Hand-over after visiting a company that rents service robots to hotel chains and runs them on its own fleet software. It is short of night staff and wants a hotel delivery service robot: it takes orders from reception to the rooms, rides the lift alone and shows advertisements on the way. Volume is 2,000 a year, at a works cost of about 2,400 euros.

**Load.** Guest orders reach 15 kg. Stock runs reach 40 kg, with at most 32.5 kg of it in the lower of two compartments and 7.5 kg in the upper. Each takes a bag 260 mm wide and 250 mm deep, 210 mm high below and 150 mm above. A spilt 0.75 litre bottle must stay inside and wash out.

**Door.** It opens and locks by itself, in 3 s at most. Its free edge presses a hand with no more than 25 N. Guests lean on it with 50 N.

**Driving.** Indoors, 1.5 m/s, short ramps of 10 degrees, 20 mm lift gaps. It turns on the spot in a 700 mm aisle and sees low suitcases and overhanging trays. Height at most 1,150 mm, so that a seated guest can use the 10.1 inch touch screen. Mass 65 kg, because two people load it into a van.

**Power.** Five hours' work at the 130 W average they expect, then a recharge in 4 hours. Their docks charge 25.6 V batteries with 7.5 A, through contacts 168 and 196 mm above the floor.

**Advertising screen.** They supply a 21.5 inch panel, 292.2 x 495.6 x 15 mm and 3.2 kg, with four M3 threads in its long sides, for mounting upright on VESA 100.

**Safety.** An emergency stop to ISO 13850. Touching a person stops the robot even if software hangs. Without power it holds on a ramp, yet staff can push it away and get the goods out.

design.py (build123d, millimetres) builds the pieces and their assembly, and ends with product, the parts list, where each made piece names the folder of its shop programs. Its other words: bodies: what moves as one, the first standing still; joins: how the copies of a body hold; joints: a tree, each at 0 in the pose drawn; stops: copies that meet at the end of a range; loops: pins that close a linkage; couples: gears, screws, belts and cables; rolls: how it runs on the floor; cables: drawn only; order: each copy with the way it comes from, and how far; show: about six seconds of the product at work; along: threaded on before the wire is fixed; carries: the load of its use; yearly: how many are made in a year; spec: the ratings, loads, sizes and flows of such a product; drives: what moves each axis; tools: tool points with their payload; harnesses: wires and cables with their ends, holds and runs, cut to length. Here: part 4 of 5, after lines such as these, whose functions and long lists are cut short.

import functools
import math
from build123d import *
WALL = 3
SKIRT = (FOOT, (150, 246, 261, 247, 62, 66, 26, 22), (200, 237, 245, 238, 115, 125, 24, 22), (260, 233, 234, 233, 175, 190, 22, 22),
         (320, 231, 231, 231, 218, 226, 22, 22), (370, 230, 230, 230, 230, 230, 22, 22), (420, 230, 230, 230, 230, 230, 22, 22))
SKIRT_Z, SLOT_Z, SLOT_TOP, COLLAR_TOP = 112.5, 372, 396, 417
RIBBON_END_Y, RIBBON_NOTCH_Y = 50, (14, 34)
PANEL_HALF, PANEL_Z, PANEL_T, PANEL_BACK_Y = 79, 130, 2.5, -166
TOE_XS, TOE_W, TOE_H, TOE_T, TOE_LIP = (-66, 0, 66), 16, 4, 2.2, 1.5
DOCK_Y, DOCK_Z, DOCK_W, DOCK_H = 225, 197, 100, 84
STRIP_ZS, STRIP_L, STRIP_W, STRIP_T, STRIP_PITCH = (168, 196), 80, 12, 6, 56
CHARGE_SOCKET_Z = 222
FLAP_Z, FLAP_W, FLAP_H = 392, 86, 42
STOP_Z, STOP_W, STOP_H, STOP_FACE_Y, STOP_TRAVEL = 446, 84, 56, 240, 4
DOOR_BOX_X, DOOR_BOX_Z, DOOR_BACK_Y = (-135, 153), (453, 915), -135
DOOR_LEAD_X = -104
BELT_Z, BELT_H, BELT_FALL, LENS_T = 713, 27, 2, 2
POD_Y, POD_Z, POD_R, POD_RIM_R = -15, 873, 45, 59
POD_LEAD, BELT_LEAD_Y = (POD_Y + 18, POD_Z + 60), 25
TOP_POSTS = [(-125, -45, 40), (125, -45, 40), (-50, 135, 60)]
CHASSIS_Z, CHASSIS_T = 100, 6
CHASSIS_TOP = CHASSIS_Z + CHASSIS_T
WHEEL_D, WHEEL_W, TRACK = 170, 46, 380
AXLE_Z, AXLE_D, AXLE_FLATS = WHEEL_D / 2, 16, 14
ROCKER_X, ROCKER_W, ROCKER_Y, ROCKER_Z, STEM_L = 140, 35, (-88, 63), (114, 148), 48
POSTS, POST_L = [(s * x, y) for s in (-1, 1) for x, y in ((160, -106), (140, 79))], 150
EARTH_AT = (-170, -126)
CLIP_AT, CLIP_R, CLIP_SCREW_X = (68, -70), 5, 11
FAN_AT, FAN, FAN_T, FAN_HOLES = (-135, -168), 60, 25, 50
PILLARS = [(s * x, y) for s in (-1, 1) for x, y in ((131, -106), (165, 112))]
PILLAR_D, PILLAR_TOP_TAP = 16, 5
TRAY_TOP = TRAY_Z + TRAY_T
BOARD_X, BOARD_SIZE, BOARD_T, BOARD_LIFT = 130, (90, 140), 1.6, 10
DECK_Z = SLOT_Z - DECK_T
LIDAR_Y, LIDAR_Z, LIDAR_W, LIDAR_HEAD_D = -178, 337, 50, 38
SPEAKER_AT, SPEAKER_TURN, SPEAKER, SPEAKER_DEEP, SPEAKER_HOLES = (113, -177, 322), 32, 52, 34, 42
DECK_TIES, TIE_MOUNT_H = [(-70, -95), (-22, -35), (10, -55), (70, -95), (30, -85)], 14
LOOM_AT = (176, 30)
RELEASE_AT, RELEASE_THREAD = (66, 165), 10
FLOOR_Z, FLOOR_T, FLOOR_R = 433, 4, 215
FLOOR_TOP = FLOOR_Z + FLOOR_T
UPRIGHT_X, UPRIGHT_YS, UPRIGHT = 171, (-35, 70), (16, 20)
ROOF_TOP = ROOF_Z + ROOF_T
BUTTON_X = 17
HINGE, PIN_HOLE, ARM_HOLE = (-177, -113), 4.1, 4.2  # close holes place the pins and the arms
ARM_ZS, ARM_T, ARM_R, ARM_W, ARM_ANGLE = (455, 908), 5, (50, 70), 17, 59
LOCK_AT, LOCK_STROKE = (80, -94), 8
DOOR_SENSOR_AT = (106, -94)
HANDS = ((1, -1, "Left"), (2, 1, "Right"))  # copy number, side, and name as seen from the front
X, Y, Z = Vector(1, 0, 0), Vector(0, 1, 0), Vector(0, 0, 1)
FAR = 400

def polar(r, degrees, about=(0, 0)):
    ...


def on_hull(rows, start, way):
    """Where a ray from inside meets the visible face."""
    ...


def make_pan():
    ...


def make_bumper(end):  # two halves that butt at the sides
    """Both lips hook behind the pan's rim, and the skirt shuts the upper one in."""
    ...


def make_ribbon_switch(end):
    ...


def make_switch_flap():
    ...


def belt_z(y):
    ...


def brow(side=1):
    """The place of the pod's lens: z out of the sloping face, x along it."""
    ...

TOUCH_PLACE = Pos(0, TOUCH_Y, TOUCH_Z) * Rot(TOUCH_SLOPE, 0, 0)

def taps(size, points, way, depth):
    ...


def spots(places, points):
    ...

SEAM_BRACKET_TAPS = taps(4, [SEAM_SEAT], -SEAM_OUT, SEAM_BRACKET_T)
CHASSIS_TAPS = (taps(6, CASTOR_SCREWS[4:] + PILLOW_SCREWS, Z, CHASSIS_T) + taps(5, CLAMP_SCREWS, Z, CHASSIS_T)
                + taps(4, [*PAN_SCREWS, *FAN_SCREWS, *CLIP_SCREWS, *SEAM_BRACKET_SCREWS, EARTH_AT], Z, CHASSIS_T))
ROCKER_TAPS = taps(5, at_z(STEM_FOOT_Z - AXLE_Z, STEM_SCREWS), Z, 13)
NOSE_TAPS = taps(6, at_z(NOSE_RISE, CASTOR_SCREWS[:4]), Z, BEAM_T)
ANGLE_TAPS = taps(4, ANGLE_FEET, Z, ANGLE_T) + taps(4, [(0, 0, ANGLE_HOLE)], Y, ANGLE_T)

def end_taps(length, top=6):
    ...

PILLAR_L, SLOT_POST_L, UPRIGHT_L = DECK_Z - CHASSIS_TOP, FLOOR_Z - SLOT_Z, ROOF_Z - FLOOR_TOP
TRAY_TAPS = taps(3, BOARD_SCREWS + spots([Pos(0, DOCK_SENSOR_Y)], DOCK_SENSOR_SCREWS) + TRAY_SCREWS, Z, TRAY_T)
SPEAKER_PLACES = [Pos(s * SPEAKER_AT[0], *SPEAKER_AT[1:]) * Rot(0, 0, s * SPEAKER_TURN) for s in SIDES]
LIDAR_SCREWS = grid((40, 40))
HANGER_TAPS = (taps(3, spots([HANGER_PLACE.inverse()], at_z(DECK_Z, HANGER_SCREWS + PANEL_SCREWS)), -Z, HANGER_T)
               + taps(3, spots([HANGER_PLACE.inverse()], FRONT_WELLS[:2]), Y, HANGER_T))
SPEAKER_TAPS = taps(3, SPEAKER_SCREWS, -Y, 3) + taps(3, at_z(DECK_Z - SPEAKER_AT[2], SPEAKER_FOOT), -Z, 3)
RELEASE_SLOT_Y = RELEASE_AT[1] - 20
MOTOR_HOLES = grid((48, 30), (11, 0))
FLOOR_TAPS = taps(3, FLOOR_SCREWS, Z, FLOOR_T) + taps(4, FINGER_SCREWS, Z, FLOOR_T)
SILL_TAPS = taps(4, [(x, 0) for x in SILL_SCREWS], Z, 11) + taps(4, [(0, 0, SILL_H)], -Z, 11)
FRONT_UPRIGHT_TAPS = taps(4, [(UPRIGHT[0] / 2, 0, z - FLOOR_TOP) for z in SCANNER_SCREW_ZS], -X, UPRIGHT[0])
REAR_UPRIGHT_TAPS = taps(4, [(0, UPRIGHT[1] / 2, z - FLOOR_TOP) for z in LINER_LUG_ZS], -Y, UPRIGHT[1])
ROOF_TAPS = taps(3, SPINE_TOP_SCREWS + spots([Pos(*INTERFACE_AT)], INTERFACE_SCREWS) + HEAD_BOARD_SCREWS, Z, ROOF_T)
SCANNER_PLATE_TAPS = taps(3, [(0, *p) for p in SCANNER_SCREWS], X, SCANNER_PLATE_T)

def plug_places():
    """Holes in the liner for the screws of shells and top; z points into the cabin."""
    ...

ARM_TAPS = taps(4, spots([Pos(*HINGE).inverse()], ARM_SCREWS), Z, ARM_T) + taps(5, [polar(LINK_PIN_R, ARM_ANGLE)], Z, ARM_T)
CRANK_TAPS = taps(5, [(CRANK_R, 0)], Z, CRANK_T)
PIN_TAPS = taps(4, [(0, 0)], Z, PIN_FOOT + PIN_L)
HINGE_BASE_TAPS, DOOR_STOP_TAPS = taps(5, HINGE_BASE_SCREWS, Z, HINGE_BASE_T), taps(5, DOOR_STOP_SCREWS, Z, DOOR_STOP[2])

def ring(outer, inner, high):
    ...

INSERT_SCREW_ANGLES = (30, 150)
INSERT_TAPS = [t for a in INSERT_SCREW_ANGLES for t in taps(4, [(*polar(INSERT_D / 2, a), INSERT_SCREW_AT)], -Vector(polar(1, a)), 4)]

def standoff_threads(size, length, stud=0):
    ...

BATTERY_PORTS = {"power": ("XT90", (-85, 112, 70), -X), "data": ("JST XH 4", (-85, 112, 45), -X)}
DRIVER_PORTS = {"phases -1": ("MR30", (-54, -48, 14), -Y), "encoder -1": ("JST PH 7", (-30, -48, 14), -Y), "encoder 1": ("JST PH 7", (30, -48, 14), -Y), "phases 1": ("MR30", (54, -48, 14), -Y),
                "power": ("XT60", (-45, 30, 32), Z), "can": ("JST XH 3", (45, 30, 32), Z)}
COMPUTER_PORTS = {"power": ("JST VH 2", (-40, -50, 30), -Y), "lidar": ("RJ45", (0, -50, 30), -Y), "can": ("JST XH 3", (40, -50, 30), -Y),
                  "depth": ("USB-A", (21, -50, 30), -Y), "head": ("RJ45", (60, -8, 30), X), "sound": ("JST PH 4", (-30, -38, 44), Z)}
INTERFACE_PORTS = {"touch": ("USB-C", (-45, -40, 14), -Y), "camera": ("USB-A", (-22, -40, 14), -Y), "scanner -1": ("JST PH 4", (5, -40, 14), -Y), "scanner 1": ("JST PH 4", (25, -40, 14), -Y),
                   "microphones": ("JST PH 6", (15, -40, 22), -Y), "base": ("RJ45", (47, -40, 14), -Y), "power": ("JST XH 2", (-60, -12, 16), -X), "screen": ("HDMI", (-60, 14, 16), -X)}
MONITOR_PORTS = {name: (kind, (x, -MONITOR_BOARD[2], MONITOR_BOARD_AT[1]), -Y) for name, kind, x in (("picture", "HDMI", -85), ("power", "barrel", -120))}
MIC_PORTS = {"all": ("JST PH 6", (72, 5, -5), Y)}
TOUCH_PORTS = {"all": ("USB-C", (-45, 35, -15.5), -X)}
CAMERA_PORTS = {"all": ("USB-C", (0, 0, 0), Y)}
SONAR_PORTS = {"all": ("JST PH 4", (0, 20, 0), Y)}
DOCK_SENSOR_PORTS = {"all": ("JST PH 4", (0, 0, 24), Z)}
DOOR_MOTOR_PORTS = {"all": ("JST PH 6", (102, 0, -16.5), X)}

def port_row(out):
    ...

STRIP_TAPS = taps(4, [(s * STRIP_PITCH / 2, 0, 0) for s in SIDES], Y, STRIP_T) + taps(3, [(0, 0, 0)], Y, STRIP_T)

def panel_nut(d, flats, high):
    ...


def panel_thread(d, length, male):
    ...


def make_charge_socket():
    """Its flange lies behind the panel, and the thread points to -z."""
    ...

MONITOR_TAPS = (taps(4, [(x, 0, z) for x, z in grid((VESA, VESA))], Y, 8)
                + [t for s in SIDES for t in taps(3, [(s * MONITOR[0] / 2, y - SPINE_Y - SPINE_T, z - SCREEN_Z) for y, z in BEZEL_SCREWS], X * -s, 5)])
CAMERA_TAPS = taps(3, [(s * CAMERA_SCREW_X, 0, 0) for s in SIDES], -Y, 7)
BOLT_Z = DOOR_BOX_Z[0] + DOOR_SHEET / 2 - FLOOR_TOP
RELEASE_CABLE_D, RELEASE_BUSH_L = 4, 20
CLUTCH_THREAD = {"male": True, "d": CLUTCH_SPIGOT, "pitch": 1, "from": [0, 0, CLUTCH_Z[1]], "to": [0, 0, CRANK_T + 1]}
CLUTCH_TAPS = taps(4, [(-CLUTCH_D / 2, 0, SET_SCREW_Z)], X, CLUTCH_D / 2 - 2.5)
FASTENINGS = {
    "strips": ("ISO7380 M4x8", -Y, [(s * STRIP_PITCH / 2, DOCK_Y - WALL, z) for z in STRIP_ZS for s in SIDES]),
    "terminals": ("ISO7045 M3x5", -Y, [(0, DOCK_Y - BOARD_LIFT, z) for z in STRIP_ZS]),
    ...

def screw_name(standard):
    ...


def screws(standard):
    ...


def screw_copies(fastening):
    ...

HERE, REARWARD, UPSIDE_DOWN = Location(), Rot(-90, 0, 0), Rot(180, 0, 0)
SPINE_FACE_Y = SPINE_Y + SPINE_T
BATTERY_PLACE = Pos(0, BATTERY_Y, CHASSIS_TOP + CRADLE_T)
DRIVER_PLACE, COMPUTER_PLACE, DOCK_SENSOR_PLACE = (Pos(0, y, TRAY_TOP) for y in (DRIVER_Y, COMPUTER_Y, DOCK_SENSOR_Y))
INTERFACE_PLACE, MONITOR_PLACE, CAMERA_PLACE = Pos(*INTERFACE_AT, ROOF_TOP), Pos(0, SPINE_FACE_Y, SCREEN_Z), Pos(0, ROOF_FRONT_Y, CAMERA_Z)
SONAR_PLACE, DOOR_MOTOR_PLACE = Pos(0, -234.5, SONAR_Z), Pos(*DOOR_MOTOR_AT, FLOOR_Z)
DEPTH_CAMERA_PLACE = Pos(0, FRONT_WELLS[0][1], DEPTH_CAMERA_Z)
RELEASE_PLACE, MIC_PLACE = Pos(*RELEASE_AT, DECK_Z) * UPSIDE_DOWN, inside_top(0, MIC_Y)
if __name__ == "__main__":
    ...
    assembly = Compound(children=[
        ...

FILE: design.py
        Pos(0, DOCK_Y - WALL, CHARGE_SOCKET_Z) * Rot(90, 0, 0) * make_charge_socket(),  # Charge socket-1
        Pos(0, DOCK_Y, CHARGE_SOCKET_Z) * Rot(90, 0, 0) * panel_nut(20, 23, 2),  # Charge socket nut-1
        HERE * make_switch_flap(),  # Switch flap-1
        Pos(0, SPINE_FACE_Y, FLAP_Z) * REARWARD * ring(10, 0, 3),  # Flap magnet-1
        HERE * make_pan(),  # Pan-1
        HERE * make_ribbon_switch(-1),  # Front ribbon switch-1
        HERE * make_ribbon_switch(1),  # Rear ribbon switch-1
        HERE * make_bumper(-1),  # Front bumper-1
        HERE * make_bumper(1),  # Rear bumper-1
        *screws("ISO7380 M4x6"),  # Button screw M4x6
        *screws("ISO7380 M4x8"),  # Button screw M4x8
        *screws("ISO7380 M4x10"),  # Button screw M4x10
        *screws("ISO7380 M4x12"),  # Button screw M4x12
        *screws("ISO7380 M4x20"),  # Button screw M4x20
        *screws("ISO7380 M4x25"),  # Button screw M4x25
        *screws("ISO7380 M4x30"),  # Button screw M4x30
        *screws("ISO7380 M5x10"),  # Button screw M5x10

        *screws("ISO7380 M5x12"),  # Button screw M5x12
        *screws("ISO7380 M5x20"),  # Button screw M5x20
        *screws("ISO7380 M6x8"),  # Button screw M6x8
        *screws("ISO7380 M6x10"),  # Button screw M6x10
        *screws("ISO7380 M6x12"),  # Button screw M6x12
        *screws("ISO7380 M6x16"),  # Button screw M6x16
        *screws("ISO7045 M3x5"),  # Pan screw M3x5
        *screws("ISO7045 M3x6"),  # Pan screw M3x6
        *screws("ISO7045 M3x8"),  # Pan screw M3x8
        *screws("ISO7045 M3x10"),  # Pan screw M3x10
        *screws("ISO10642 M3x8"),  # Countersunk screw M3x8
        *screws("ISO10642 M4x10"),  # Countersunk screw M4x10
        *screws("ISO10642 M5x12"),  # Countersunk screw M5x12
        *screws("ISO4026 M4x4"),  # Set screw M4x4
        *screws("ISO4026 M4x10"),  # Set screw M4x10
        *screws("TAPPING 3.5x13"),  # Tapping screw 3.5x13
        *screws("TAPPING 3.5x25"),  # Tapping screw 3.5x25
    ])


# ---------------------------------------------------------------- wiring
# Rails, all from the 25.6 V battery (AWG10, 30 A fuse in the pack) through the power board. "24 V" rails follow the pack, 22 to 29 V.
#   VDRIVE     16 A, fuse 20 A, AWG12, through two relays in series, with precharge: servo driver
#   +24V       5.4 A, fuse 7.5 A: navigation computer (which feeds the depth camera), controller board, head board and the rails below
#   +12V       0.7 A, regulated on the power board: lidar, fan, skirt lights
#   +24V_AUX   1.6 A, polyfuse: stop circuit. Its contact A feeds the first relay and the brakes, its contact B the second relay and +24V_DOOR
#   +24V_DOOR  1 A: door motor, lock
#   +24V_F     0.1 A, polyfuse on the controller board: door sensor; from it +5V (sonar, dock sensor) and +3V3
#   +24V_PC 0.9 A (interface computer, which feeds touch screen, camera, microphones and side scanners), +12V 1.7 A (rear screen), LED+ 12 V 0.9 A: head board
#   DOCK+, PLUG+  7.5 A in, through ideal diodes and a 10 A fuse: charging strips, charge socket
# Hub motors and their encoders: servo driver; their brakes: power and controller board; "Left wheel" and "Right wheel".
# Door motor and its encoder: DRV8871 and timer inputs, "Door motor". Lock and door sensor: "Lock". The pack's gauge: RS485, "Battery data".
# Ribbon switches: window comparator, "Bumper"; a hit or a broken lead drops both relays and the brakes without software. To back off, the controller
# starts a timer that bridges that one ribbon for about 4 s; the other ribbon and the stop stay live. Stop, service button and key switch: "Controls".
# The brakes close by springs: 2 x 10 N m hold 235 N, and 108 kg pull 184 N on 10 degrees. The staff's key cuts the drives and opens the brakes without
# software, from the tenth of the charge that the robot keeps back or from the charge socket. It lies behind contact A, so the stop closes them again.
# Watchdog timer on the controller board: its processor feeds it only while the navigation computer reports fresh scans from the lidar and, through the
# interface computer, from both side scanners. Unfed, it drops both relays and the brakes, at most 0.2 s after any of the three hangs; the staff's key
# still opens the brakes.
def xyz(at):
    return [round(v, 2) for v in Vector(at)]


def header(board, ref, **more):
    return {"board": f"{board} board-1", "ref": ref, **more}


def port(copy, place, socket):
    kind, at, out = socket
    mouth = Plane(place * Plane(at, port_row(out), out).location)
    return {"on": copy, "by": kind, "at": xyz(mouth.origin), "out": xyz(mouth.z_dir), "row": xyz(mouth.x_dir)}


def lead(copy, at, out, by="lead", row=None, **more):
    return {"on": copy, "by": by, "at": xyz(at), "out": xyz(out), **({"row": xyz(row)} if row else {}), **more}


def tie(copy, at, along):
    return {"tie": copy, "at": xyz(at), "along": xyz(along)}


def tape(copy, at, along):
    return {"by": "tape", "on": copy, "at": xyz(at), "along": xyz(along)}


def on_pillar(k, angle, z, d):
    return tie(f"Pillar-{k}", (*polar((PILLAR_D + d) / 2 + 0.2, angle, PILLARS[k - 1]), z), Z)


def under_deck(k, d):
    return tie(f"Tie mount-{k}", (*DECK_TIES[k - 1], DECK_Z - TIE_MOUNT_H - d / 2 - 0.2), Y)


def on_tray(x, y, d):
    return tape("Tray-1", (x, y, TRAY_TOP + d / 2 + 0.2), X)


def in_skirt(angle, d, recess=0):
    at, ahead = (on_hull(SKIRT, (0, 0, SKIRT_LEAD_Z), Vector(polar(1, a))) for a in (angle, angle + 1))
    along = (ahead - at).normalized()
    return tape("Front skirt-1", at + Z.cross(along) * (recess + WALL + d / 2 + 0.6), along)


def on_roof(x, y, along, d):
    return tape("Roof plate-1", (x, y, ROOF_TOP + d / 2 + 0.2), along)


def wires(a, b, size, amps, nets, first=1, other=1):
    """Wires "net colour, ..." from pin first of end a to pin other of end b, and so on."""
    return [[net, f"{a}.{first + k}", f"{b}.{other + k}", f"{size} {colour}", amps] for k, (net, colour) in enumerate(map(str.split, nets.split(",")))]


def harness(name, after, ends, holds, runs, wired=None, cable=None):
    ready_made = {"cables": [{"kind": cable[0], "d": cable[1], "amps": cable[2], "from": "a", "to": "b"}]} if cable else {"wires": wired}
    return {"name": name, "after": after, "ends": ends, "holds": holds, "runs": runs, **ready_made}


def covered(cover, *via):
    return {"via": list(via), "cover": cover}


CAN, RS485, LIGHT = "CAN_H yellow, CAN_L green, GND black", "+5V red, GND black, BUS_A yellow, BUS_B white", "LED+ red, LED- black"
UPRIGHT_HALF = UPRIGHT[1] / 2
BASE_DONE, HEAD_DONE = screw_copies("boards")[-1], screw_copies("head board")[-1]
LABELLED, ANY_LIGHT, ONE_BUS = ({"keyed": how} for how in ("labelled L and R", "the five light sockets are alike", "both sockets lie on one bus"))
CHARGE_PAIR, PACK_IN = (-52, 190, 236), {"after": "Battery-1"}
SKIRT_PAIR, SKIRT_LEAD_Z, GLOW = (212, -20, 258), 250, "+12V red, GLOW blue"
HARNESSES = [
    harness("Battery", BASE_DONE, {"a": port("Battery-1", BATTERY_PLACE, BATTERY_PORTS["power"]) | PACK_IN, "b": header("Power", "J1")}, {},
            [covered("braid", "a", 150, [-138, 142, 220], "b")], wires("a", "b", "AWG10 silicone", 21.4, "GND black, VBAT red")),
    harness("Battery data", BASE_DONE, {"a": port("Battery-1", BATTERY_PLACE, BATTERY_PORTS["data"]) | PACK_IN, "b": header("Power", "J5")}, {"t": on_pillar(2, -30, 245, 3.2)},
            [covered("twisted", "a", 145, [-145, 120, 180], "t", 105, [-140, 78, 298], "b")], wires("a", "b", "AWG24", 0.05, "ON_A white, ON_B grey, BUS_A yellow, BUS_B blue")),
    harness("Drive supply", BASE_DONE, {"a": header("Power", "J2"), "b": port("Servo driver-1", DRIVER_PLACE, DRIVER_PORTS["power"])}, {},
            [["a", 120, [-80, -22, 337], "b"]], wires("a", "b", "AWG12 silicone", 16, "GND black, VDRIVE red")),
    harness("Computer supply", BASE_DONE, {"a": header("Power", "J6"), "b": port("Navigation computer-1", COMPUTER_PLACE, COMPUTER_PORTS["power"])}, {},
            [["a", 130, [-110, 28, 310], [-55, 42, 293], "b"]], wires("a", "b", "AWG18", 1, "+24V red, GND black")),
    harness("Board supply", BASE_DONE, {"a": header("Power", "J7"), "b": header("Controller", "J1")}, {"t1": on_tray(-45, 24, 6.2), "t2": on_tray(10, 24, 6.2)},
            [covered("braid", "a", 145, [-122, 14, 310], [-80, 23, 288], "t1", 57, "t2", 120, [55, 23, 280], [82, 22, 305], "b")],
            wires("a", "b", "AWG18", 2.4, "+24V red") + wires("a", "b", "AWG18", 4, "GND black", 2, 2) + wires("a", "b", "AWG22", 1, "+24V_DOOR orange, +12V yellow, BRAKE+ brown, BRAKE- blue", 3, 3)),
    harness("Board signals", BASE_DONE, {"a": header("Power", "J11"), "b": header("Controller", "J10")}, {"t1": on_tray(-52, 14, 3.4), "t2": on_tray(45, 14, 3.4)},
            [covered("twisted", "a", 135, [-122, 2, 304], [-80, 13, 288], "t1", 99, "t2", 115, [80, -8, 278], [82, -32, 298], "b")],
            wires("a", "b", "AWG26", 0.05, "COIL_A blue, COIL_B violet, STOP_SENSE red, DRIVE_SENSE orange, DOCK_SENSE green, RELEASE grey, BUS_A yellow, BUS_B white")),
    harness("Driver bus", BASE_DONE, {"a": header("Controller", "J2", **ONE_BUS), "b": port("Servo driver-1", DRIVER_PLACE, DRIVER_PORTS["can"])}, {},
            [covered("twisted", "a", 90, [70, -12, 315], "b")], wires("a", "b", "AWG24", 0.05, CAN)),
    harness("Computer bus", BASE_DONE, {"a": header("Controller", "J3", **ONE_BUS), "b": port("Navigation computer-1", COMPUTER_PLACE, COMPUTER_PORTS["can"])}, {},
            [covered("twisted", "a", 80, [80, 48, 297], [50, 50, 292], "b")], wires("a", "b", "AWG24", 0.05, CAN)),
    harness("Dock sensor", BASE_DONE, {"a": header("Controller", "J5"), "b": port("Dock sensor-1", DOCK_SENSOR_PLACE, DOCK_SENSOR_PORTS["all"])},
            {"t": tape("Tray-1", (77, 135, TRAY_TOP + 1.5), Y)},
            [covered("twisted", "a", 105, [102, 78, 292], "t", 140, [55, 185, 280], [14, 201, 300], "b")], wires("a", "b", "AWG26", 0.05, RS485)),
    harness("Fan", BASE_DONE, {"a": header("Power", "J9"), "b": lead("Fan-1", (-150, FAN_AT[1] + FAN / 2, 126), Y)},
            {"t1": on_pillar(1, 180, 250, 1.7), "t2": on_pillar(1, 180, 165, 1.7)},
            [["a", 90, [-143, -80, 296], "t1", 87, "t2", 60, "b"]], wires("a", "b", "AWG26", 0.17, "+12V red, GND black")),
    harness("Frame bond", BASE_DONE, {"a": header("Power", "J10"), "b": lead(screw_copies("earth")[0], (*EARTH_AT, CHASSIS_TOP), X, "ring M4", Z)},
            {"t1": on_pillar(1, 0, 240, 2.9), "t2": on_pillar(1, 0, 150, 2.9)},
            [["a", 105, [-122, -88, 298], "t1", 92, "t2", 75, [-128, -122, 115], "b"]], wires("a", "b", "AWG16 silicone", 0.01, "GND green-yellow")),
    *[harness(f"{hand} wheel", BASE_DONE,
              {"motor": lead(f"Hub motor stator-{k}", (s * (ROCKER_X - ROCKER_W / 2 - 3), 0, AXLE_Z), X * -s),
               "phases": port("Servo driver-1", DRIVER_PLACE, DRIVER_PORTS[f"phases {s}"]) | LABELLED,
               "encoder": port("Servo driver-1", DRIVER_PLACE, DRIVER_PORTS[f"encoder {s}"]) | LABELLED, "brake": header(*brake)},
              {"clip": {"by": f"Cable clip-{k}", "at": [s * CLIP_AT[0], CLIP_AT[1], CHASSIS_Z - CLIP_R], "along": xyz(Y)}, "t": on_pillar(2 * k - 1, 270 - 45 * s, 205, 7.6)},
              [covered("braid", "motor", 115, [s * 82, -8, 86], "clip", 215, [s * 68, -124, 85], [s * 68, -144, 104], "t"),
               ["t", 125, [s * 80, -124, 264], "phases"], covered("twisted", "t", 150, [s * 60, -130, 250], "encoder"), ["t", 140, over, "brake"]],
              wires("motor", "phases", "AWG16 silicone", 10, "U yellow, V green, W blue")
              + wires("motor", "encoder", "AWG26 flex", 0.1, "ENC_5V red, ENC_0V black, ENC_A white, ENC_B grey, HALL_U orange, HALL_V brown, HALL_W violet", 4)
              + wires("motor", "brake", "AWG26 flex", 0.3, "BRAKE+ brown, BRAKE- blue", 11))
      for (k, s, hand), (brake, over) in zip(HANDS, ((("Power", "J12"), [-110, -88, 292]), (("Controller", "J11"), [120, -90, 292])))],
    harness("Bumper", "@pan",
            {"a": header("Controller", "J8"), **{end: lead(f"{end} ribbon switch-1", (252.6, s * RIBBON_END_Y, 102), Y * -s, row=Z) for end, s in (("Front", -1), ("Rear", 1))}},
            {"t1": tape("Chassis plate-1", (232, 50, CHASSIS_TOP + 1.5), Y), "t2": tape("Chassis plate-1", (226, 95, CHASSIS_TOP + 1.5), Y),
             "t3": on_pillar(4, 45, 150, 2.4), "t4": on_pillar(4, 45, 250, 2.4)},
            [["Front", 115, [254, -20, 103], [254, 10, 103], [243, 21, 103], [234, 30, 109], "t1"], ["Rear", 72, [253, 32, 102], [244, 25, 103], [235, 30, 110], "t1"],
             ["t1", 48, "t2", 95, [200, 125, 115], "t3", 103, "t4", 115, [178, 104, 290], [158, 74, 298], "a"]],
            wires("a", "Front", "AWG26", 0.01, "BUMP_FRONT white, GND black") + wires("a", "Rear", "AWG26", 0.01, "BUMP_REAR grey, GND black", 3)),
    harness("Lidar supply", "@deck", {"a": header("Power", "J8"), "b": lead("Lidar-1", (-10, LIDAR_Y + LIDAR_W / 2, 350), Y)}, {"t": under_deck(1, 2.4)},
            [["b", 90, [-35, -128, 351], "t", 105, [-90, -58, 325], "a"]], wires("a", "b", "AWG24", 0.35, "+12V red, GND black")),
    harness("Lidar data", "@deck", {"a": lead("Lidar-1", (10, LIDAR_Y + LIDAR_W / 2, 350), Y), "b": port("Navigation computer-1", COMPUTER_PLACE, COMPUTER_PORTS["lidar"])},
            {"t": under_deck(3, 4)}, [["a", 101, "t", 130, "b"]], cable=("Cat6 slim patch cable", 4, 0.05)),
    harness("Speakers", "@deck",
            {"a": port("Navigation computer-1", COMPUTER_PLACE, COMPUTER_PORTS["sound"]),
             **{hand: lead(f"Speaker-{k}", spots([SPEAKER_PLACES[k - 1]], [(0, SPEAKER_DEEP, 8)])[0], Y.rotate(Axis.Z, s * SPEAKER_TURN)) for k, s, hand in HANDS}},
            {"t1": under_deck(2, 2.4), "t2": under_deck(4, 1.7)},
            [covered("twisted", "Left", 150, [-55, -100, 335], "t1"), covered("twisted", "Right", 75, "t2", 135, [40, -62, 338], [-5, -68, 338], "t1"), ["t1", 145, [-28, 55, 340], "a"]],
            wires("a", "Left", "AWG26", 0.8, "LEFT+ red, LEFT- black") + wires("a", "Right", "AWG26", 0.8, "RIGHT+ white, RIGHT- grey", 3)),
    harness("Depth camera", "@deck", {"a": port("Depth camera-1", DEPTH_CAMERA_PLACE, CAMERA_PORTS["all"]), "b": port("Navigation computer-1", COMPUTER_PLACE, COMPUTER_PORTS["depth"])},
            {"t": under_deck(5, 3.5)}, [["a", 124, "t", 150, "b"]], cable=("USB cable", 3.5, 0.5)),
    # The front skirt is wired on the bench and plugged in at the open side seam; the sonar's lead hangs out of the skirt's window.
    harness("Front", BASE_DONE, {"a": header("Controller", "J4"), "pair": {"by": "Micro-Fit 2x4", "at": xyz(SKIRT_PAIR), "out": xyz(Y), "row": xyz(Z), "mates": "Skirt.pair"}},
            {"t1": tape("Tray-1", (160, -82, TRAY_TOP + 1.9), X), "t2": tape("Tray-1", (176, -10, TRAY_TOP + 1.9), Y)},
            [covered("twisted", "a", 85, [122, -74, 296], "t1", 88, [184, -62, 263], "t2", 88, [194, 24, 262], "pair")],
            wires("a", "pair", "AWG26", 0.05, RS485) + wires("a", "pair", "AWG26", 0.1, f"{GLOW}, {GLOW}", 5, 5)),
    harness("Skirt", "Right skirt LED strip-1",
            {"pair": {"by": "Micro-Fit 2x4", "at": xyz(SKIRT_PAIR), "out": xyz(-Y), "row": xyz(Z), "mates": "Front.pair", "after": "@front skirt"},
             "sonar": port("Sonar-1", SONAR_PLACE, SONAR_PORTS["all"]),
             **{hand: lead(f"{hand} skirt LED strip-1", (s * 97.5, -215.3, SKIRT_LEAD_Z), Y) for _, s, hand in HANDS}},
            {"t1": in_skirt(-28, 3.4), "t2": in_skirt(-50, 3.4), "t3": in_skirt(-78, 2.9, PANEL_T), "t4": in_skirt(-102, 1.7, PANEL_T)},
            [covered("twisted", "pair", 86, "t1", 94, "t2", 124, [100, -188, 240], "t3"), ["t2", 80, [112, -188, 258], "Right"], covered("twisted", "t3", 140, [15, -200, 240], [0, -165, 258], "sonar"),
             ["t3", 98, "t4", 72, [-85, -198, SKIRT_LEAD_Z], "Left"]],
            wires("pair", "sonar", "AWG26", 0.05, RS485) + wires("pair", "Left", "AWG26", 0.1, GLOW, 5) + wires("pair", "Right", "AWG26", 0.1, GLOW, 7)),
    harness("Door motor", "@cargo floor", {"a": header("Controller", "J6"), "b": port("Door motor-1", DOOR_MOTOR_PLACE, DOOR_MOTOR_PORTS["all"])},
            {"t": tape("Cargo floor-1", (45, 17, FLOOR_Z - 1.7), X)}, [covered("braid", "a", 180, [80, 17, 370], "t", 55, "b")],
            wires("a", "b", "AWG26", 0.5, "DOOR_A red, DOOR_B white") + wires("a", "b", "AWG26", 0.02, "+3V3 blue, GND black, HALL_A yellow, HALL_B green", 3, 3)),
    harness("Lock", "@cargo floor",
            {"a": header("Controller", "J7"), "lock": lead("Lock-1", (LOCK_AT[0] - 12, LOCK_AT[1] + 13, FLOOR_TOP + 9), Y),
             "sensor": lead("Door sensor-1", (DOOR_SENSOR_AT[0], DOOR_SENSOR_AT[1] + 13, FLOOR_TOP + 6), Y)},
            {"t": tape("Cargo floor-1", (135, -25, FLOOR_TOP + 1.9), Y)},
            [covered("braid", "a", 255, [169, 30, 368], [169, 30, 434], [160, 22, 448], "t"), ["t", 100, "lock"], ["t", 70, "sensor"]],
            wires("a", "lock", "AWG26", 0.35, "+24V_DOOR red, LOCK white") + wires("a", "sensor", "AWG26", 0.02, "+24V_F brown, GND blue, SHUT black", 3)),
    harness("Head supply", HEAD_DONE, {"a": header("Controller", "J9"), "b": header("Head", "J1")},
            {**{f"t{k}": tie("Rear upright-2", (UPRIGHT_X, UPRIGHT_YS[1] - UPRIGHT_HALF - 3, z), Z) for k, z in enumerate((490, 625, 760, 895), 1)},
             "r1": on_roof(110, -22, X, 5.4), "r2": on_roof(10, -22, X, 5.4)},
            [covered("braid", "a", 220, [178, 36, 370], [178, 36, 435], "t1", 137, "t2", 137, "t3", 137, "t4", 145, [178, 50, 922], [162, 8, 944], "r1", 102, "r2", 125, [-40, -5, 950], [-56, 20, 968], "b")],
            wires("a", "b", "AWG18", 2.3, "+24V red, GND black") + wires("a", "b", "AWG22", 0.9, "LED- blue", 3, 3)),
    harness("Head data", HEAD_DONE, {"a": port("Navigation computer-1", COMPUTER_PLACE, COMPUTER_PORTS["head"]), "b": port("Interface computer-1", INTERFACE_PLACE, INTERFACE_PORTS["base"])},
            {f"t{k}": tie("Front upright-2", (UPRIGHT_X, UPRIGHT_YS[0] + UPRIGHT_HALF + 2.2, z), Z) for k, z in enumerate((525, 655, 785, 911), 1)},
            [["a", 345, [140, 85, 320], [178, 24, 368], [178, 24, 435], "t1", 132, "t2", 132, "t3", 128, "t4", 115, [150, -14, 952], "b"]], cable=("Cat6 slim patch cable", 4, 0.05)),
    harness("Controls", "@spine",
            {"a": header("Power", "J4"), "stop": lead("Stop switch-1", (0, SPINE_FACE_Y - 40, STOP_Z), -Y, "spade 2.8", X, pitch=5),
             **{name: lead(copy, (s * BUTTON_X, SPINE_FACE_Y - 26, FLAP_Z), -Y, "spade 2.8", X, pitch=4.5) for copy, s, name in (("Service button-1", -1, "power"), ("Key switch-1", 1, "release"))}},
            {"t": tape("Deck-1", (-40, 120, SLOT_Z + 2.7), X)},
            [covered("braid", "a", 220, [-135, 60, 335], [-84, 118, 365], [-68, 120, 382], "t"), ["t", 105, [-8, 128, 405], [0, 143.5, 435], "stop"], ["t", 70, "power"], ["t", 90, "release"]],
            wires("a", "stop", "AWG24", 1, "+24V_AUX red, STOP_OK yellow, +24V_AUX red, +24V_DOOR orange")
            + wires("a", "power", "AWG24", 0.01, "ON_A white, ON_B grey", 5) + wires("a", "release", "AWG24", 0.7, "STOP_OK yellow, RUN brown, FREE blue", 7)),
    harness("Interface supply", HEAD_DONE, {"a": header("Head", "J2"), "b": port("Interface computer-1", INTERFACE_PLACE, INTERFACE_PORTS["power"])}, {},
            [["a", 80, [-35, 74, 960], "b"]], wires("a", "b", "AWG22", 0.9, "+24V_PC red, GND black")),
    harness("Screen supply", HEAD_DONE, {"a": header("Head", "J3"), "b": port("Rear screen-1", MONITOR_PLACE, MONITOR_PORTS["power"])}, {},
            [["a", 112, [-112, 100, 968], "b"]], wires("a", "b", "AWG20", 1.7, "+12V yellow, GND black")),
    harness("Screen picture", HEAD_DONE, {"a": port("Interface computer-1", INTERFACE_PLACE, INTERFACE_PORTS["screen"]), "b": port("Rear screen-1", MONITOR_PLACE, MONITOR_PORTS["picture"])}, {},
            [["a", 105, "b"]], cable=("HDMI cable", 4.5, 0.05)),
    harness("Camera", HEAD_DONE, {"a": port("Interface computer-1", INTERFACE_PLACE, INTERFACE_PORTS["camera"]), "b": port("Camera-1", CAMERA_PLACE, CAMERA_PORTS["all"])},
            {"t": on_roof(30, -62, X + Y, 3.2)}, [["a", 106, [50, -10, 942], "t", 64, "b"]], cable=("USB cable", 3.2, 0.2)),
    harness("Microphones", HEAD_DONE, {"a": port("Interface computer-1", INTERFACE_PLACE, INTERFACE_PORTS["microphones"]), "b": port("Microphone array-1", MIC_PLACE, MIC_PORTS["all"])},
            {"t": on_roof(88, -50, Y, 3)}, [covered("twisted", "a", 115, [90, -10, 944], "t", 115, [105, -95, 935], "b")],
            wires("a", "b", "AWG26", 0.01, "MIC_3V3 red, MIC_0V black, MIC_CLK yellow, MIC_0V black, MIC_D0 white, MIC_D1 grey")),
    harness("Touch screen", HEAD_DONE, {"a": port("Interface computer-1", INTERFACE_PLACE, INTERFACE_PORTS["touch"]), "b": port("Touch screen-1", TOUCH_PLACE, TOUCH_PORTS["all"])},
            {"t": on_roof(-35, -70, X, 3.5)}, [["a", 145, [18, -25, 935], "t", 170, [-100, -48, 948], "b"]], cable=("USB cable", 3.5, 0.8)),
    *[harness(f"{hand} scanner", screw_copies(f"scanner {s}")[-1],
              {"a": port("Interface computer-1", INTERFACE_PLACE, INTERFACE_PORTS[f"scanner {s}"]) | LABELLED, "b": lead(f"Side scanner-{k}", (s * 195, POD_Y + 26, POD_Z), Y, row=Z)},
              {"t": tie("Roof plate-1", (s * 160, LOOM_AT[1], ROOF_TOP + 1.4), Y), **holds},
              [covered("twisted", "b", 105, [s * 184, 26, 878], [s * 168, 48, 915], "t", *way, "a")],
              wires("a", "b", "AWG26", 0.25, "SCAN_5V red, SCAN_0V black, SCAN_TX white, SCAN_PWM yellow"))
      for (k, s, hand), (holds, way) in zip(HANDS, (({"r1": on_roof(-100, 8, X, 2.4), "r2": on_roof(40, 8, X, 2.4)}, (80, "r1", 143, "r2", 70)), ({}, (100, [135, 14, 950]))))],
    *[harness(f"{hand} belt light", f"@{hand} shell",
              {"a": header("Head", ref, **ANY_LIGHT), "b": lead(f"{hand} belt LED strip-1", (s * 192.7, BELT_LEAD_Y, belt_z(BELT_LEAD_Y)), X * -s, row=Y)},
              {"s": tape(f"{hand} shell-1", (s * 192, BELT_LEAD_Y, 815), Z), "t": on_roof(s * 152, -12, X, 1.9), **holds},
              [["b", 120, [s * 184, 24, 730], "s", 145, [s * 172, 15, 880], [s * 168, -10, 922], "t", *way, "a"]], wires("a", "b", "AWG26", 0.3, LIGHT))
      for (k, s, hand), (ref, holds, way) in zip(HANDS, (("J6", {}, (100, [-128, 25, 952])),
                                                         ("J7", {"r1": on_roof(70, -12, X, 1.9), "r2": on_roof(-65, -12, X, 1.9)}, (84, "r1", 144, [0, -12, 936], "r2", 85, [-95, 12, 952]))))],
    *[harness(f"{hand} pod light", f"@{hand} shell",
              {"a": header("Head", ref, **ANY_LIGHT), "b": lead(f"Pod LED strip-{k}", (s * 217.4, -1, 940.5), -brow(s).z_axis.direction, row=Y)}, holds,
              [["b", length, [s * 196, *POD_LEAD], *way, "a"]], wires("a", "b", "AWG26", 0.04, LIGHT))
      for (k, s, hand), (ref, holds, length, way) in zip(HANDS, (("J5", {}, 135, ([-142, 45, 958],)),
                                                                 ("J8", {"r1": on_roof(90, -2, X, 1.9), "r2": on_roof(-20, -2, X, 1.9)}, 135, ("r1", 114, [35, -2, 936], "r2", 95, [-78, 14, 952]))))],
    harness("Door light", "Door LED strip-1", {"a": header("Head", "J4", after=HEAD_DONE, **ANY_LIGHT), "b": lead("Door LED strip-1", (DOOR_LEAD_X, -150.9, BELT_Z), Y, row=X)},
            {"d1": tape("Door skin-1", (DOOR_LEAD_X, -147.4, 850), Z),
             "d2": tape("Door panel-1", (DOOR_LEAD_X, -124, DOOR_BOX_Z[1] + 1.1), Y) | {"after": "Hinge bush-2"},
             "d3": tie("Hinge arm-2", (*polar(sum(ARM_R) / 2, 25, HINGE), ARM_ZS[1] + ARM_T + 1.1), Y.rotate(Axis.Z, 25)) | {"after": "Hinge bush-2"},
             "d4": tie("Hinge arm-2", (*polar(9.6, ARM_ANGLE + 90, polar(16, ARM_ANGLE, HINGE)), ARM_ZS[1] + ARM_T / 2), X.rotate(Axis.Z, ARM_ANGLE)) | {"after": "Hinge bush-2"},
             "t": tie("Front upright-1", (-UPRIGHT_X, UPRIGHT_YS[0] - UPRIGHT_HALF - 1.1, 909), Z) | {"after": "@door"}},
            [["b", 150, [DOOR_LEAD_X, -142, 725], "d1", 84, [DOOR_LEAD_X, -142, 910], "d2", 44, "d3", 63, "d4", 180, [-181, -105, 865], [-174, -75, 840], "t",
              135, [-170, -50, 925], [-135, 0, 958], "a"]],
            wires("a", "b", "AWG26 flex", 0.25, LIGHT)),
    harness("Charge", BASE_DONE, {"a": header("Power", "J3"), "pair": {"by": "Mini-Fit 2x2", "at": xyz(CHARGE_PAIR), "out": xyz(-X), "mates": "Hatch.pair"}},
            {"t": on_pillar(2, 45, 275, 7)}, [["a", 115, [-150, 92, 325], "t", 150, [-125, 175, 232], "pair"]], wires("a", "pair", "AWG16 silicone", 7.5, "DOCK+ red, GND black, GND black, PLUG+ orange")),
    harness("Hatch", screw_copies("terminals")[-1],
            {"pair": {"by": "Mini-Fit 2x2", "at": xyz(CHARGE_PAIR), "out": xyz(X), "mates": "Charge.pair"},
             "socket": lead("Charge socket-1", (0, DOCK_Y - WALL - 8.5, CHARGE_SOCKET_Z), -Y, "solder", X, pitch=11),
             **{pole: lead(screw, (0, DOCK_Y - BOARD_LIFT, z), -X, "ring M3", -Y) for pole, screw, z in zip(("minus", "plus"), screw_copies("terminals"), STRIP_ZS)}},
            {"y": {"at": [-15, 188, 222], "along": xyz(Z)}},
            [["pair", 32, "y"], ["y", 52, [-4, 192, 205], "socket"], ["y", 70, [-26, 194, 197], [-31, 208, 196], "plus"], ["y", 95, [-26, 193, 172], [-31, 208, 168], "minus"]],
            wires("pair", "plus", "AWG16 silicone", 7.5, "DOCK+ red") + wires("pair", "minus", "AWG16 silicone", 7.5, "GND black", 2)
            + wires("pair", "socket", "AWG16 silicone", 7.5, "GND black, PLUG+ orange", 3)),
]


# ---------------------------------------------------------------- product
def made(material, finish, *names, **more):
    return {name: {"folder": name.lower().replace(" ", "_"), "material": material, "finish": finish, **more} for name in names}


def bought(name, sold_as, material, finish, grams, **more):
    return {name: {"bought": sold_as, "material": material, "finish": finish, "grams": grams, **more}}


def copies(name, *numbers):
    return [f"{name}-{k}" for k in numbers]


def put(names, way=None, travel=60, **more):
    return {"put": [names] if isinstance(names, str) else names, **({"from": list(way), "travel": travel} if way else {}), **more}


def drive_in(*fastenings):
    return [put(screw_copies(name), FASTENINGS[name][1], float(FASTENINGS[name][0].split("x")[1]) + 4) for name in fastenings]


DOOR_LEAF = ["Door skin-1", "Door LED strip-1", "Door lens-1", "Buckle-1", "Buckle plate-1", "Door panel-1", "Door stiffener-1", *screw_copies("door panel")]
OVER_THE_BUMPER = [[0, 25, 0], [0, 0, 8], [0, 380, 0]]


def through_the_doorway(names, way, lift):
    return put(names, path=[xyz(way * lift), [0, -FAR, 0]], aside={copy: [0, -2 * FAR, 0] for copy in DOOR_LEAF})


def castor(k):
    return put([f"Castor {part}-{k}" for part in ("plate", "fork", "wheel")], -Z)


def beside_the_forks(fastening, end):
    return put(screw_copies(fastening), path=[[0, 0, -25], [0, end * 130, 0]])


def group(name, steps, way, travel):
    return [{"group": name, "steps": steps}, put("@" + name, way, travel)]


WHITE, BLACK, OPAL, PAINT = "#f1eeea plastic", "#0c0c0e plastic", "#c4ecff plastic", "#f1eeea paint"
STEEL, STRONG_STEEL, ALUMINIUM = "mild steel S235", "structural steel S355", "aluminium 6061-T6"
HUB_MOTOR = "hub servo motor 6.5 inch, 24 V 200 W, 7 N m, 18 N m peak, 4096-line encoder, built-in spring-applied brake 10 N m 24 V 7 W, rubber tyre 170 x 46"
CASTOR = "swivel castor 75 x 25 polyurethane, 100 high, offset 24, plate 60 x 60, 75 kg"
PILLOW = "pillow block KP003, self-aligning ball insert, bore 17, 3.2 kN static"
CLUTCH = "friction torque limiter 30 mm, bore 8, set to 4.5 N m"
DOOR_MOTOR = "worm gear motor with Hall encoder, 24 V 10 rpm, 3.5 N m, gearbox 58 x 40, shaft 8 mm"
LOCK = "solenoid bolt lock actuator 24 V 8 W, spring return, stroke 8, with eye for a release cable"
RELEASE = "Bowden pull cable with turn-to-lock knob and panel bush M10 x 1"
STOP = "emergency stop switch 22 mm, push-pull latching, 2 NC, 24 V 3 A"

PIECES = {
    **made("ABS", WHITE, "Front skirt", "Rear skirt", "Hatch", "Switch flap", "Collar", "Left shell", "Right shell", "Left pod", "Right pod", "Door skin", "Bezel"),
    **made("ABS", "#d5d7da plastic", "Liner"),
    **made("ABS", BLACK, "Pan"),
    **made("PC-ABS", BLACK, "Camera tab", "Top cover"),
    **made("ABS", "#c8202a plastic", "Stop cap"),
    **made("PC", OPAL, "Left skirt lens", "Right skirt lens", "Left belt lens", "Right belt lens", "Door lens", "Pod lens"),
    **made("PC", BLACK, "Sensor panel", "Pod window", "Rear window"),
    **made("acrylic", "#3f9fd0 plastic", "Buckle"),
    **made("acrylic", BLACK, "Top cap"),
    **made("rubber EPDM", "black rubber", "Front bumper", "Rear bumper"),
    **made("foam", "black foam", "Battery pad"),
    **made("silicone", "grey rubber", "Drip tray"),
    **made("aluminium 5052-H32", "aluminium", "Buckle plate", "Shelf", "Bay floor"),
    **made("aluminium 5052-H32", PAINT, "Deck"),
    **made(STEEL, "black paint", "Chassis plate", threads=CHASSIS_TAPS),
    **made(STEEL, PAINT, "Cargo floor", threads=FLOOR_TAPS),
    **made(STRONG_STEEL, PAINT, "Door panel"),
    **made("steel DC01", PAINT, "Door stiffener"),
    **made("steel DC01", "zinc steel", "Battery cradle", "Battery clamp", "Spine"),
    **made(STEEL, "zinc steel", "Link"),
    **made(STEEL, "zinc steel", "Rocker plate", threads=NOSE_TAPS),
    **made(STEEL, "zinc steel", "Seam bracket", threads=SEAM_BRACKET_TAPS),
    **made(STEEL, "zinc steel", "Tray", threads=TRAY_TAPS),
    **made(STEEL, "zinc steel", "Roof plate", threads=ROOF_TAPS),
    **made(STEEL, "zinc steel", "Angle", threads=ANGLE_TAPS),
    **made(STEEL, "zinc steel", "Lidar hanger", threads=HANGER_TAPS),
    **made(STEEL, "zinc steel", "Speaker bracket", threads=SPEAKER_TAPS),
    **made(STRONG_STEEL, "zinc steel", "Hinge arm", threads=ARM_TAPS),
    **made(STEEL, "zinc steel", "Crank", threads=CRANK_TAPS),
    **made(STEEL, "zinc steel", "Hinge base", threads=HINGE_BASE_TAPS),
    **made(STEEL, "zinc steel", "Door stop", threads=DOOR_STOP_TAPS),
    **made("free-cutting steel 11SMnPb30", "zinc steel", "Tray post", threads=end_taps(POST_L)),
    **made("free-cutting steel 11SMnPb30", "zinc steel", "Pillar", threads=end_taps(PILLAR_L, PILLAR_TOP_TAP)),
    **made("free-cutting steel 11SMnPb30", "zinc steel", "Slot post", threads=end_taps(SLOT_POST_L)),
    **made("stainless steel 303", "stainless steel", "Hinge pin", threads=PIN_TAPS),
    **made("brass C360", "brass", "Link sleeve"),
    **made("stainless steel 303", "stainless steel", "Pivot pin"),
    **made(ALUMINIUM, "aluminium", "Rocker arm", threads=ROCKER_TAPS),
    **made(ALUMINIUM, "aluminium", "Sill", threads=SILL_TAPS),
    **made(ALUMINIUM, "aluminium", "Scanner plate", threads=SCANNER_PLATE_TAPS),
    **made(ALUMINIUM, "aluminium", "Front upright", threads=end_taps(UPRIGHT_L) + FRONT_UPRIGHT_TAPS),
    **made(ALUMINIUM, "aluminium", "Rear upright", threads=end_taps(UPRIGHT_L) + REAR_UPRIGHT_TAPS),
    **made("brass C360", "nickel", "Charging strip", threads=STRIP_TAPS),
    **made("FR4", "green", "Power board", "Controller board", "Head board"),
    **made("foam", "black foam", "Glass tape"),
    **bought("Hub motor stator", HUB_MOTOR, "steel", "steel", 2300),
    **bought("Hub motor rotor", HUB_MOTOR, "aluminium", "black paint", 1350),
    **bought("Tyre", HUB_MOTOR, "rubber", "black rubber", 450),
    **bought("Castor plate", CASTOR, "zinc steel", "zinc steel", 120),
    **bought("Castor fork", CASTOR, "zinc steel", "blackened steel", 180),
    **bought("Castor wheel", CASTOR, "rubber", "#1c2233 plastic", 100),
    **bought("Pillow block", PILLOW, "zinc alloy", "zinc alloy", 105),
    **bought("Pillow block insert", PILLOW, "bearing steel", "ground steel", 35, threads=INSERT_TAPS),
    **bought("Hinge bush", "polymer flanged bush 8 x 10 x 5.5", "acetal (POM)", "#4a4a4a plastic", 0.4),
    **bought("Droop stop", "rubber bumper 20 x 8, self-adhesive", "rubber", "black rubber", 3),
    **bought("Bump stop", "rubber bumper 20 x 8, self-adhesive", "rubber", "black rubber", 3),
    **bought("Clocking pin", "slotted spring pin ISO 8752 3 x 12, heavy duty, 6.32 kN", "spring steel", "oiled spring steel", 0.4, flexible=True),
    **bought("Vent membrane", "watertight ePTFE vent membrane 54 x 54, self-adhesive rim", "fabric", "black fabric", 1),
    **bought("Hole plug", "hole plug 10 mm, flat head 13, panel 0.8 to 3.2", "PA6", "#d5d7da plastic", 0.5),
    **bought("Chassis grommet", "rubber grommet, hole 30, bore 24, sheet 6", "rubber", "black rubber", 4),
    **bought("Deck grommet", "rubber grommet, hole 30, bore 24, sheet 4", "rubber", "black rubber", 3),
    **bought("Cable clip", "P-clip for 7.6 mm cable, hole M4", "PA6", "black plastic", 1),
    **bought("Tie mount", "cable tie mount with M4 insert", "PA6", "white plastic", 2, threads=taps(4, [(0, 0)], -Z, 8)),
    **bought("Board standoff", "hexagon standoff M3 x 10, male-female", "brass", "brass", 2, threads=standoff_threads(3, BOARD_LIFT, 6)),
    **bought("Front top standoff", "hexagon standoff M4 x 40, female-female", "brass", "brass", 13, threads=standoff_threads(4, TOP_POSTS[0][2])),
    **bought("Rear top standoff", "hexagon standoff M4 x 60, female-female", "brass", "brass", 20, threads=standoff_threads(4, TOP_POSTS[2][2])),
    **bought("Strip terminal", "hexagon standoff M3 x 10, male-female", "brass", "brass", 2, threads=standoff_threads(3, BOARD_LIFT, 6)),
    **bought("Clutch hub", f"{CLUTCH}: hub", "steel", "blackened steel", 50, threads=[CLUTCH_THREAD, *CLUTCH_TAPS]),
    **bought("Clutch nut", f"{CLUTCH}: adjusting nut with disc springs", "steel", "blackened steel", 22, threads=[CLUTCH_THREAD | {"male": False}]),
    **bought("Battery", "LiFePO4 battery pack 25.6 V 30 Ah, 30 A, with 30 A fuse, protection board (BMS), thermistor, switch input and charge gauge on RS485", "ABS", "#24589c plastic", 7000),
    **bought("Servo driver", "two-channel hub motor servo driver 24 V, 15 A a channel, 30 A peak, CAN", "aluminium", "black paint", 450),
    **bought("Navigation computer", "fanless computer 24 V 25 W, input 9 to 36 V, with two Ethernet ports, USB, CAN and 2 x 5 W amplifier", "aluminium", "aluminium", 800),
    **bought("Interface computer", "Android computer 24 V 15 W, input 9 to 36 V, with Wi-Fi, 4G and lift radio", "aluminium", "black paint", 380),
    **bought("Fan", "axial fan 60 x 60 x 25, 12 V 2 W", "PBT-GF30", "black plastic", 60),
    **bought("Lidar", "time-of-flight lidar, 270 degrees, 12 V 4 W, Ethernet, 50 x 50 x 70", "PC", BLACK, 130, threads=taps(3, LIDAR_SCREWS, Z, 7)),
    **bought("Side scanner", "time-of-flight lidar, 360 degrees, 5 V 1.2 W, UART", "PC", BLACK, 110),
    **bought("Sonar", "twin ultrasonic range sensor 5 V 0.1 W, RS485", "ABS", "#b9bcc0 plastic", 22),
    **bought("Dock sensor", "infrared docking and rear range sensor 5 V 0.2 W, RS485", "ABS", BLACK, 18),
    **bought("Camera", "USB camera module 5 V 1 W", "ABS", BLACK, 12, threads=CAMERA_TAPS),

    **bought("Depth camera", "time-of-flight depth camera, 100 x 75 degrees, 0.2 to 4 m, 940 nm, USB-C, 5 V 2.5 W", "aluminium", "black paint", 30, threads=CAMERA_TAPS),
    **bought("Microphone array", "linear array of four MEMS microphones 35 apart, 3.3 V, PDM, with watertight self-adhesive gasket", "ABS", BLACK, 8),
    **bought("Speaker", "loudspeaker 4 ohm 5 W, square frame 52, holes 42 apart", "steel", "black paint", 90),
    **bought("Rear screen", "LCD panel 21.5 inch, 495.6 x 292.2, 1920 x 1080, with VESA 100 back plate and HDMI board, 12 V 20 W", "glass", "#26282c plastic", 3200, threads=MONITOR_TAPS),
    **bought("Touch screen", "touch display 10.1 inch with cover glass, USB-C, 5 V 4 W", "glass", "#141a26 plastic", 620),
    **bought("Door motor", DOOR_MOTOR, "zinc alloy", "zinc alloy", 390, threads=taps(4, MOTOR_HOLES, -Z, 8)),
    **bought("Door motor shaft", DOOR_MOTOR, "steel", "steel", 40),
    **bought("Lock", LOCK, "steel", "zinc steel", 120),
    **bought("Lock bolt", LOCK, "steel", "steel", 35),
    **bought("Release bush", RELEASE, "brass", "nickel", 19, threads=panel_thread(RELEASE_THREAD, 12, True)),
    **bought("Release knob", RELEASE, "PA6", "#c8202a plastic", 12),
    **bought("Release nut", "panel nut M10 x 1", "brass", "nickel", 2, threads=panel_thread(RELEASE_THREAD, 3, False)),
    **bought("Door sensor", "flat inductive proximity sensor 24 V, NPN, range 5 mm", "PBT-GF30", "#e0a020 plastic", 15),
    **bought("Stop switch", STOP, "PA6", "#e6c619 plastic", 30, threads=panel_thread(22, 14, True)),
    **bought("Stop plunger", STOP, "PC", "#c8202a plastic", 9),
    **bought("Stop switch nut", "panel nut M22 x 1", "brass", "nickel", 4, threads=panel_thread(22, 3, False)),
    **bought("Service button", "latching push button 16 mm, changeover, 24 V 3 A", "stainless steel", "stainless steel", 16, threads=panel_thread(16, 14, True)),
    **bought("Key switch", "key switch 16 mm, changeover, 24 V 3 A, key free in the first position only", "zinc alloy", "nickel", 24, threads=panel_thread(16, 14, True)),
    **bought("Charge socket", "GX aviation connector, 20 mm panel socket, 2 pins, 10 A", "zinc alloy", "nickel", 20, threads=panel_thread(20, 13, True)),
    **bought("Charge socket nut", "panel nut M20 x 1", "brass", "nickel", 3, threads=panel_thread(20, 2, False)),
    **bought("Panel nut", "panel nut M16 x 1", "brass", "nickel", 3, threads=panel_thread(16, 2.5, False)),
    **bought("Door LED strip", "COB LED strip 12 V 3 W, 10 wide, self-adhesive", "PET", "white plastic", 6),
    **bought("Pod LED strip", "COB LED strip 12 V 0.4 W, 10 wide, self-adhesive", "PET", "white plastic", 1),
    **{k: v for _, _, hand in HANDS for k, v in {
        **bought(f"{hand} belt LED strip", f"COB LED strip 12 V 3.5 W, 10 wide, self-adhesive, {hand.lower()} lead", "PET", "white plastic", 7),
        **bought(f"{hand} skirt LED strip", f"COB LED strip 12 V 1.2 W, 10 wide, self-adhesive, {hand.lower()} lead", "PET", "white plastic", 3),
        **bought(f"{hand} grille cloth", f"loudspeaker cloth, self-adhesive rim, {hand.lower()}", "fabric", "black fabric", 1)}.items()},
    **bought("Front ribbon switch", "ribbon safety switch 11 x 5, 24 V, with 8k2 end resistor, self-adhesive, 830 long", "PVC", "#e6c619 plastic", 53),
    **bought("Rear ribbon switch", "ribbon safety switch 11 x 5, 24 V, with 8k2 end resistor, self-adhesive, 800 long", "PVC", "#e6c619 plastic", 51),
    "Door buffer": {"bought": "FOOT 10x3"},
    "Flap magnet": {"bought": "MAGNET 10x3"},
    **{screw_name(standard): {"bought": standard, "finish": "zinc steel"} for standard, _, _ in FASTENINGS.values()},
}

ORDER = [
    put("Chassis plate-1"), put(copies("Angle", 1, 2, 3, 4) + copies("Seam bracket", 1, 2), Z), *drive_in("low angles", "seam brackets", "earth"),
    castor(2), castor(3), beside_the_forks("rear castors", 1), put(copies("Droop stop", 1, 2) + copies("Chassis grommet", 1, 2), Z),
    put(copies("Cable clip", 1, 2), -Z, 110), *drive_in("clips"),
    *[step for k, s, hand in HANDS for step in (
        *group(f"{hand} rocker arm", [put(f"Rocker arm-{k}"), put(f"Pivot pin-{k}", X * -s), put([f"Pillow block-{k}", f"Pillow block insert-{k}"], X * -s)], Z, 100),
        put([f"Hub motor stator-{k}", f"Hub motor rotor-{k}", f"Tyre-{k}"], -Z, 180))],
    *group("rocker plate", [put("Rocker plate-1"), put(copies("Bump stop", 1, 2), Z), castor(1), beside_the_forks("front castor", -1)], -Z, 120),
    *drive_in("rocker plate", "pillow blocks", *[f"inserts {a}" for a in INSERT_SCREW_ANGLES]),
    put(copies("Tray post", 1, 2, 3, 4) + copies("Pillar", 1, 2, 3, 4), Z, 80), *drive_in("post feet", "pillar feet"),
    put(["Fan-1", "Battery cradle-1"], Z, 280), *drive_in("fan"),
    *group("front clamp", [put("Battery clamp-1"), put("Battery pad-1", -Z)], Z, 280), *drive_in("front clamp"),
    put("Tray-1", Z, 130), *drive_in("tray"),
    put(["Servo driver-1", "Navigation computer-1", "Dock sensor-1"], Z, 130), *drive_in("cases", "dock sensor"),
    put(copies("Board standoff", *range(1, 13)), Z), put(["Power board-1", "Controller board-1"], Z, 120), *drive_in("boards"),
    *group("pan", [put("Pan-1"), put("Front ribbon switch-1", -Y, 250), put("Rear ribbon switch-1", Y, 250), put("Front bumper-1", -Y, 300), put("Rear bumper-1", Y, 300)], -Z, 130), *drive_in("pan"),
    *group("deck", [
        put("Deck-1"), put(copies("Slot post", 1, 2, 3, 4) + copies("Deck grommet", 1, 2, 3), Z), *drive_in("slot post feet"),
        put(["Release bush-1", "Release knob-1"], -Z), put("Release nut-1", Z, 80),
        *group("lidar", [put("Lidar hanger-1"), put("Lidar-1", Z), *drive_in("lidar"), put("Depth camera-1", -Y), *drive_in("depth camera")], -Z, 80),
        *[step for k, s, hand in HANDS for step in group(f"{hand} speaker", [put(f"Speaker bracket-{k}"), put(f"Speaker-{k}", FASTENINGS[f"speaker {s}"][1]), *drive_in(f"speaker {s}")], -Z, 80)],
        put(copies("Angle", 5, 6, 7, 8) + copies("Tie mount", 1, 2, 3, 4, 5), -Z, 80), *drive_in("hangers", "under deck")], Z, 150),
    *drive_in("deck"),
    *group("front skirt", [put("Front skirt-1"), put(["Left grille cloth-1", "Right grille cloth-1"], Y, 250), put(["Left skirt lens-1", "Right skirt lens-1"], -Y, 100),
                           put(["Left skirt LED strip-1", "Right skirt LED strip-1"], Y, 280)], -Y, 300),
    *drive_in("skirt top", "front skirt", *[f"seam {k}" for k in range(4)]),
    {"group": "sensor panel", "steps": [put("Sensor panel-1"), put("Sonar-1", -Y)]}, put("@sensor panel", path=[[0, 0, TOE_H + 0.2], [0, -130, 0]]), *drive_in("panel"),
    *group("cargo floor", [
        put("Cargo floor-1"), put(["Door motor-1", "Door motor shaft-1"], -Z), *drive_in("door motor"),
        put("Clutch hub-1", Z), *drive_in("clutch"), put("Crank-1", Z), put("Clutch nut-1", Z),
        put("Hinge base-1", Z), *drive_in("hinge base"), put("Hinge pin-1", Z), *drive_in("lower pin"),
        put(copies("Angle", 9, 10), -Z), *drive_in("floor angles"), put("Deck grommet-4", Z),
        put("Door sensor-1", Z), put(["Lock-1", "Lock bolt-1"], Z), *drive_in("lock"),
        put(copies("Sill", 1, 2) + copies("Front upright", 1, 2) + copies("Rear upright", 1, 2), Z), put(copies("Clocking pin", 1, 2, 3, 4), -Z),
        *drive_in("upright feet", "sills"), put("Door buffer-1", -Y),
        put("Collar-1", -Z, 80), *drive_in("collar")], Z, 100),
    *drive_in("floor"),
    *group("door", [
        put("Door skin-1"), put("Door LED strip-1", -Y, 100), put("Door lens-1", -Y, 100), put("Buckle-1", -Y, 100), put("Buckle plate-1", -Y, 100),
        *group("door sheet", [put("Door panel-1"), put("Door stiffener-1", -Y)], Y, 60), *drive_in("door panel"),
        put(copies("Hinge arm", 1, 2), Y), *drive_in("lower arm", "upper arm"), put("Hinge bush-1", -Z), put("Hinge bush-2", Z),
        put("Link-1", -Z), put("Link sleeve-2", -Z), *drive_in("arm pin")], Z, 500),
    put("Link sleeve-1", Z), *drive_in("crank pin"),
    *group("roof", [put("Roof plate-1"), put(["Hinge pin-2", "Door stop-1"], -Z), *drive_in("upper pin", "door stop"), put("Door buffer-2", -Y),
                    put("Camera-1", -Y), *drive_in("camera"), put("Camera tab-1", -Y), *drive_in("tab")], Z, 60),
    *drive_in("roof"),
    put("Liner-1", Y, 420), *drive_in("liner"),
    through_the_doorway("Bay floor-1", Z, 15), through_the_doorway(screw_copies("bay floor"), Z, 20),
    *group("spine", [put("Spine-1"), put("Rear screen-1", Y), *drive_in("monitor"), put(["Stop switch-1", "Stop plunger-1"], Y), put(["Service button-1", "Key switch-1"], Y),
                     put(["Stop switch nut-1", *copies("Panel nut", 1, 2)], -Y)], Y, 120), *drive_in("spine foot", "spine top"),
    put(["Interface computer-1", *copies("Board standoff", *range(13, 17))], Z), *drive_in("interface"), put("Head board-1", Z), *drive_in("head board"),
    *[step for k, s, hand in HANDS for step in (
        put(f"Scanner plate-{k}", X * s, 100), *drive_in(f"scanner plate {s}"), put(f"Side scanner-{k}", X * s, 100), *drive_in(f"scanner {s}"))],
    *[step for k, s, hand in HANDS for step in (
        *group(f"{hand} shell", [
            put(f"{hand} shell-1"),
            *group(f"{hand} pod", [put(f"{hand} pod-1"), put(f"Pod window-{k}", X * -s), put(f"Pod lens-{k}", X * s), put(f"Pod LED strip-{k}", X * -s)], X * s, 60),
            *drive_in(f"pod {s}"), put(f"{hand} belt LED strip-1", X * s, 120), put(f"{hand} belt lens-1", X * s, 120)], X * s, 280),
        through_the_doorway(screw_copies(f"flank {s}"), X * -s, 50), *drive_in(f"shell {s}"))],
    through_the_doorway(screw_copies("fingers"), Z, 20), put("Bezel-1", Y, 120), *drive_in("bezel -1", "bezel 1"),
    *group("top", [put("Top cover-1"), put([*copies("Front top standoff", 1, 2), "Rear top standoff-1", "Microphone array-1", "Vent membrane-1"], -Z, 80),
                   *drive_in("top"), put("Glass tape-1", Z, 80), put(["Touch screen-1", "Top cap-1"], Z, 80)], Z, 80),
    through_the_doorway(screw_copies("top feet"), -Z, 45), *[through_the_doorway(f"Hole plug-{k}", p.z_dir, 20) for k, p in enumerate(plug_places(), 1)],
    through_the_doorway("Shelf-1", Z, 10), through_the_doorway("Drip tray-1", Z, 10),
    put("Battery-1", path=OVER_THE_BUMPER),
    {"group": "rear clamp", "steps": [put("Battery clamp-2"), put("Battery pad-2", -Z)]}, put("@rear clamp", path=OVER_THE_BUMPER), *drive_in("rear clamp"),
    put("Rear skirt-1", Y, 300), *drive_in("rear skirt"),
    *group("hatch", [put("Hatch-1"), put(["Rear window-1", *copies("Charging strip", 1, 2)], Y), put(["Charge socket-1", *copies("Strip terminal", 1, 2)], -Y),
                     put("Charge socket nut-1", Y), *drive_in("strips", "terminals")], Y, 80), *drive_in("hatch"),
    *group("flap", [put("Switch flap-1"), put("Flap magnet-1", -Y)], Y, 60), put("Stop cap-1", Y),
]


def joint(name, kind, on, at, axis, **more):
    return {"name": name, "type": kind, "on": on, "moves": name, "at": list(at), "axis": list(axis), **more}


def swivels(angle):
    return {f"castor swivel {k}": angle for k in (1, 2, 3)}


WHEEL_SPEED = round(math.degrees(1500 / (WHEEL_D / 2)))  # 1.5 m/s
RELEASE_WAY = [("bolt", (LOCK_AT[0] - 40, LOCK_AT[1], FLOOR_TOP + BOLT_Z), -X), ("frame", (LOCK_AT[0] - 60, LOCK_AT[1], FLOOR_TOP + BOLT_Z), -X),
               ("frame", (LOCK_AT[0] - 100, LOCK_AT[1] + 40, FLOOR_TOP + 10), Y), ("frame", (RELEASE_AT[0], RELEASE_AT[1] - 55, FLOOR_TOP + 10), Y),
               ("frame", (RELEASE_AT[0], RELEASE_SLOT_Y, FLOOR_Z + FLOOR_T / 2), (Y - Z).normalized()),
               ("frame", (*RELEASE_AT, DECK_Z + RELEASE_BUSH_L), -Z), ("release knob", (*RELEASE_AT, DECK_Z + LOCK_STROKE + 4), -Z)]

product = {
    "name": "Hotel delivery robot",
    "yearly": 2000,
    "pieces": PIECES,
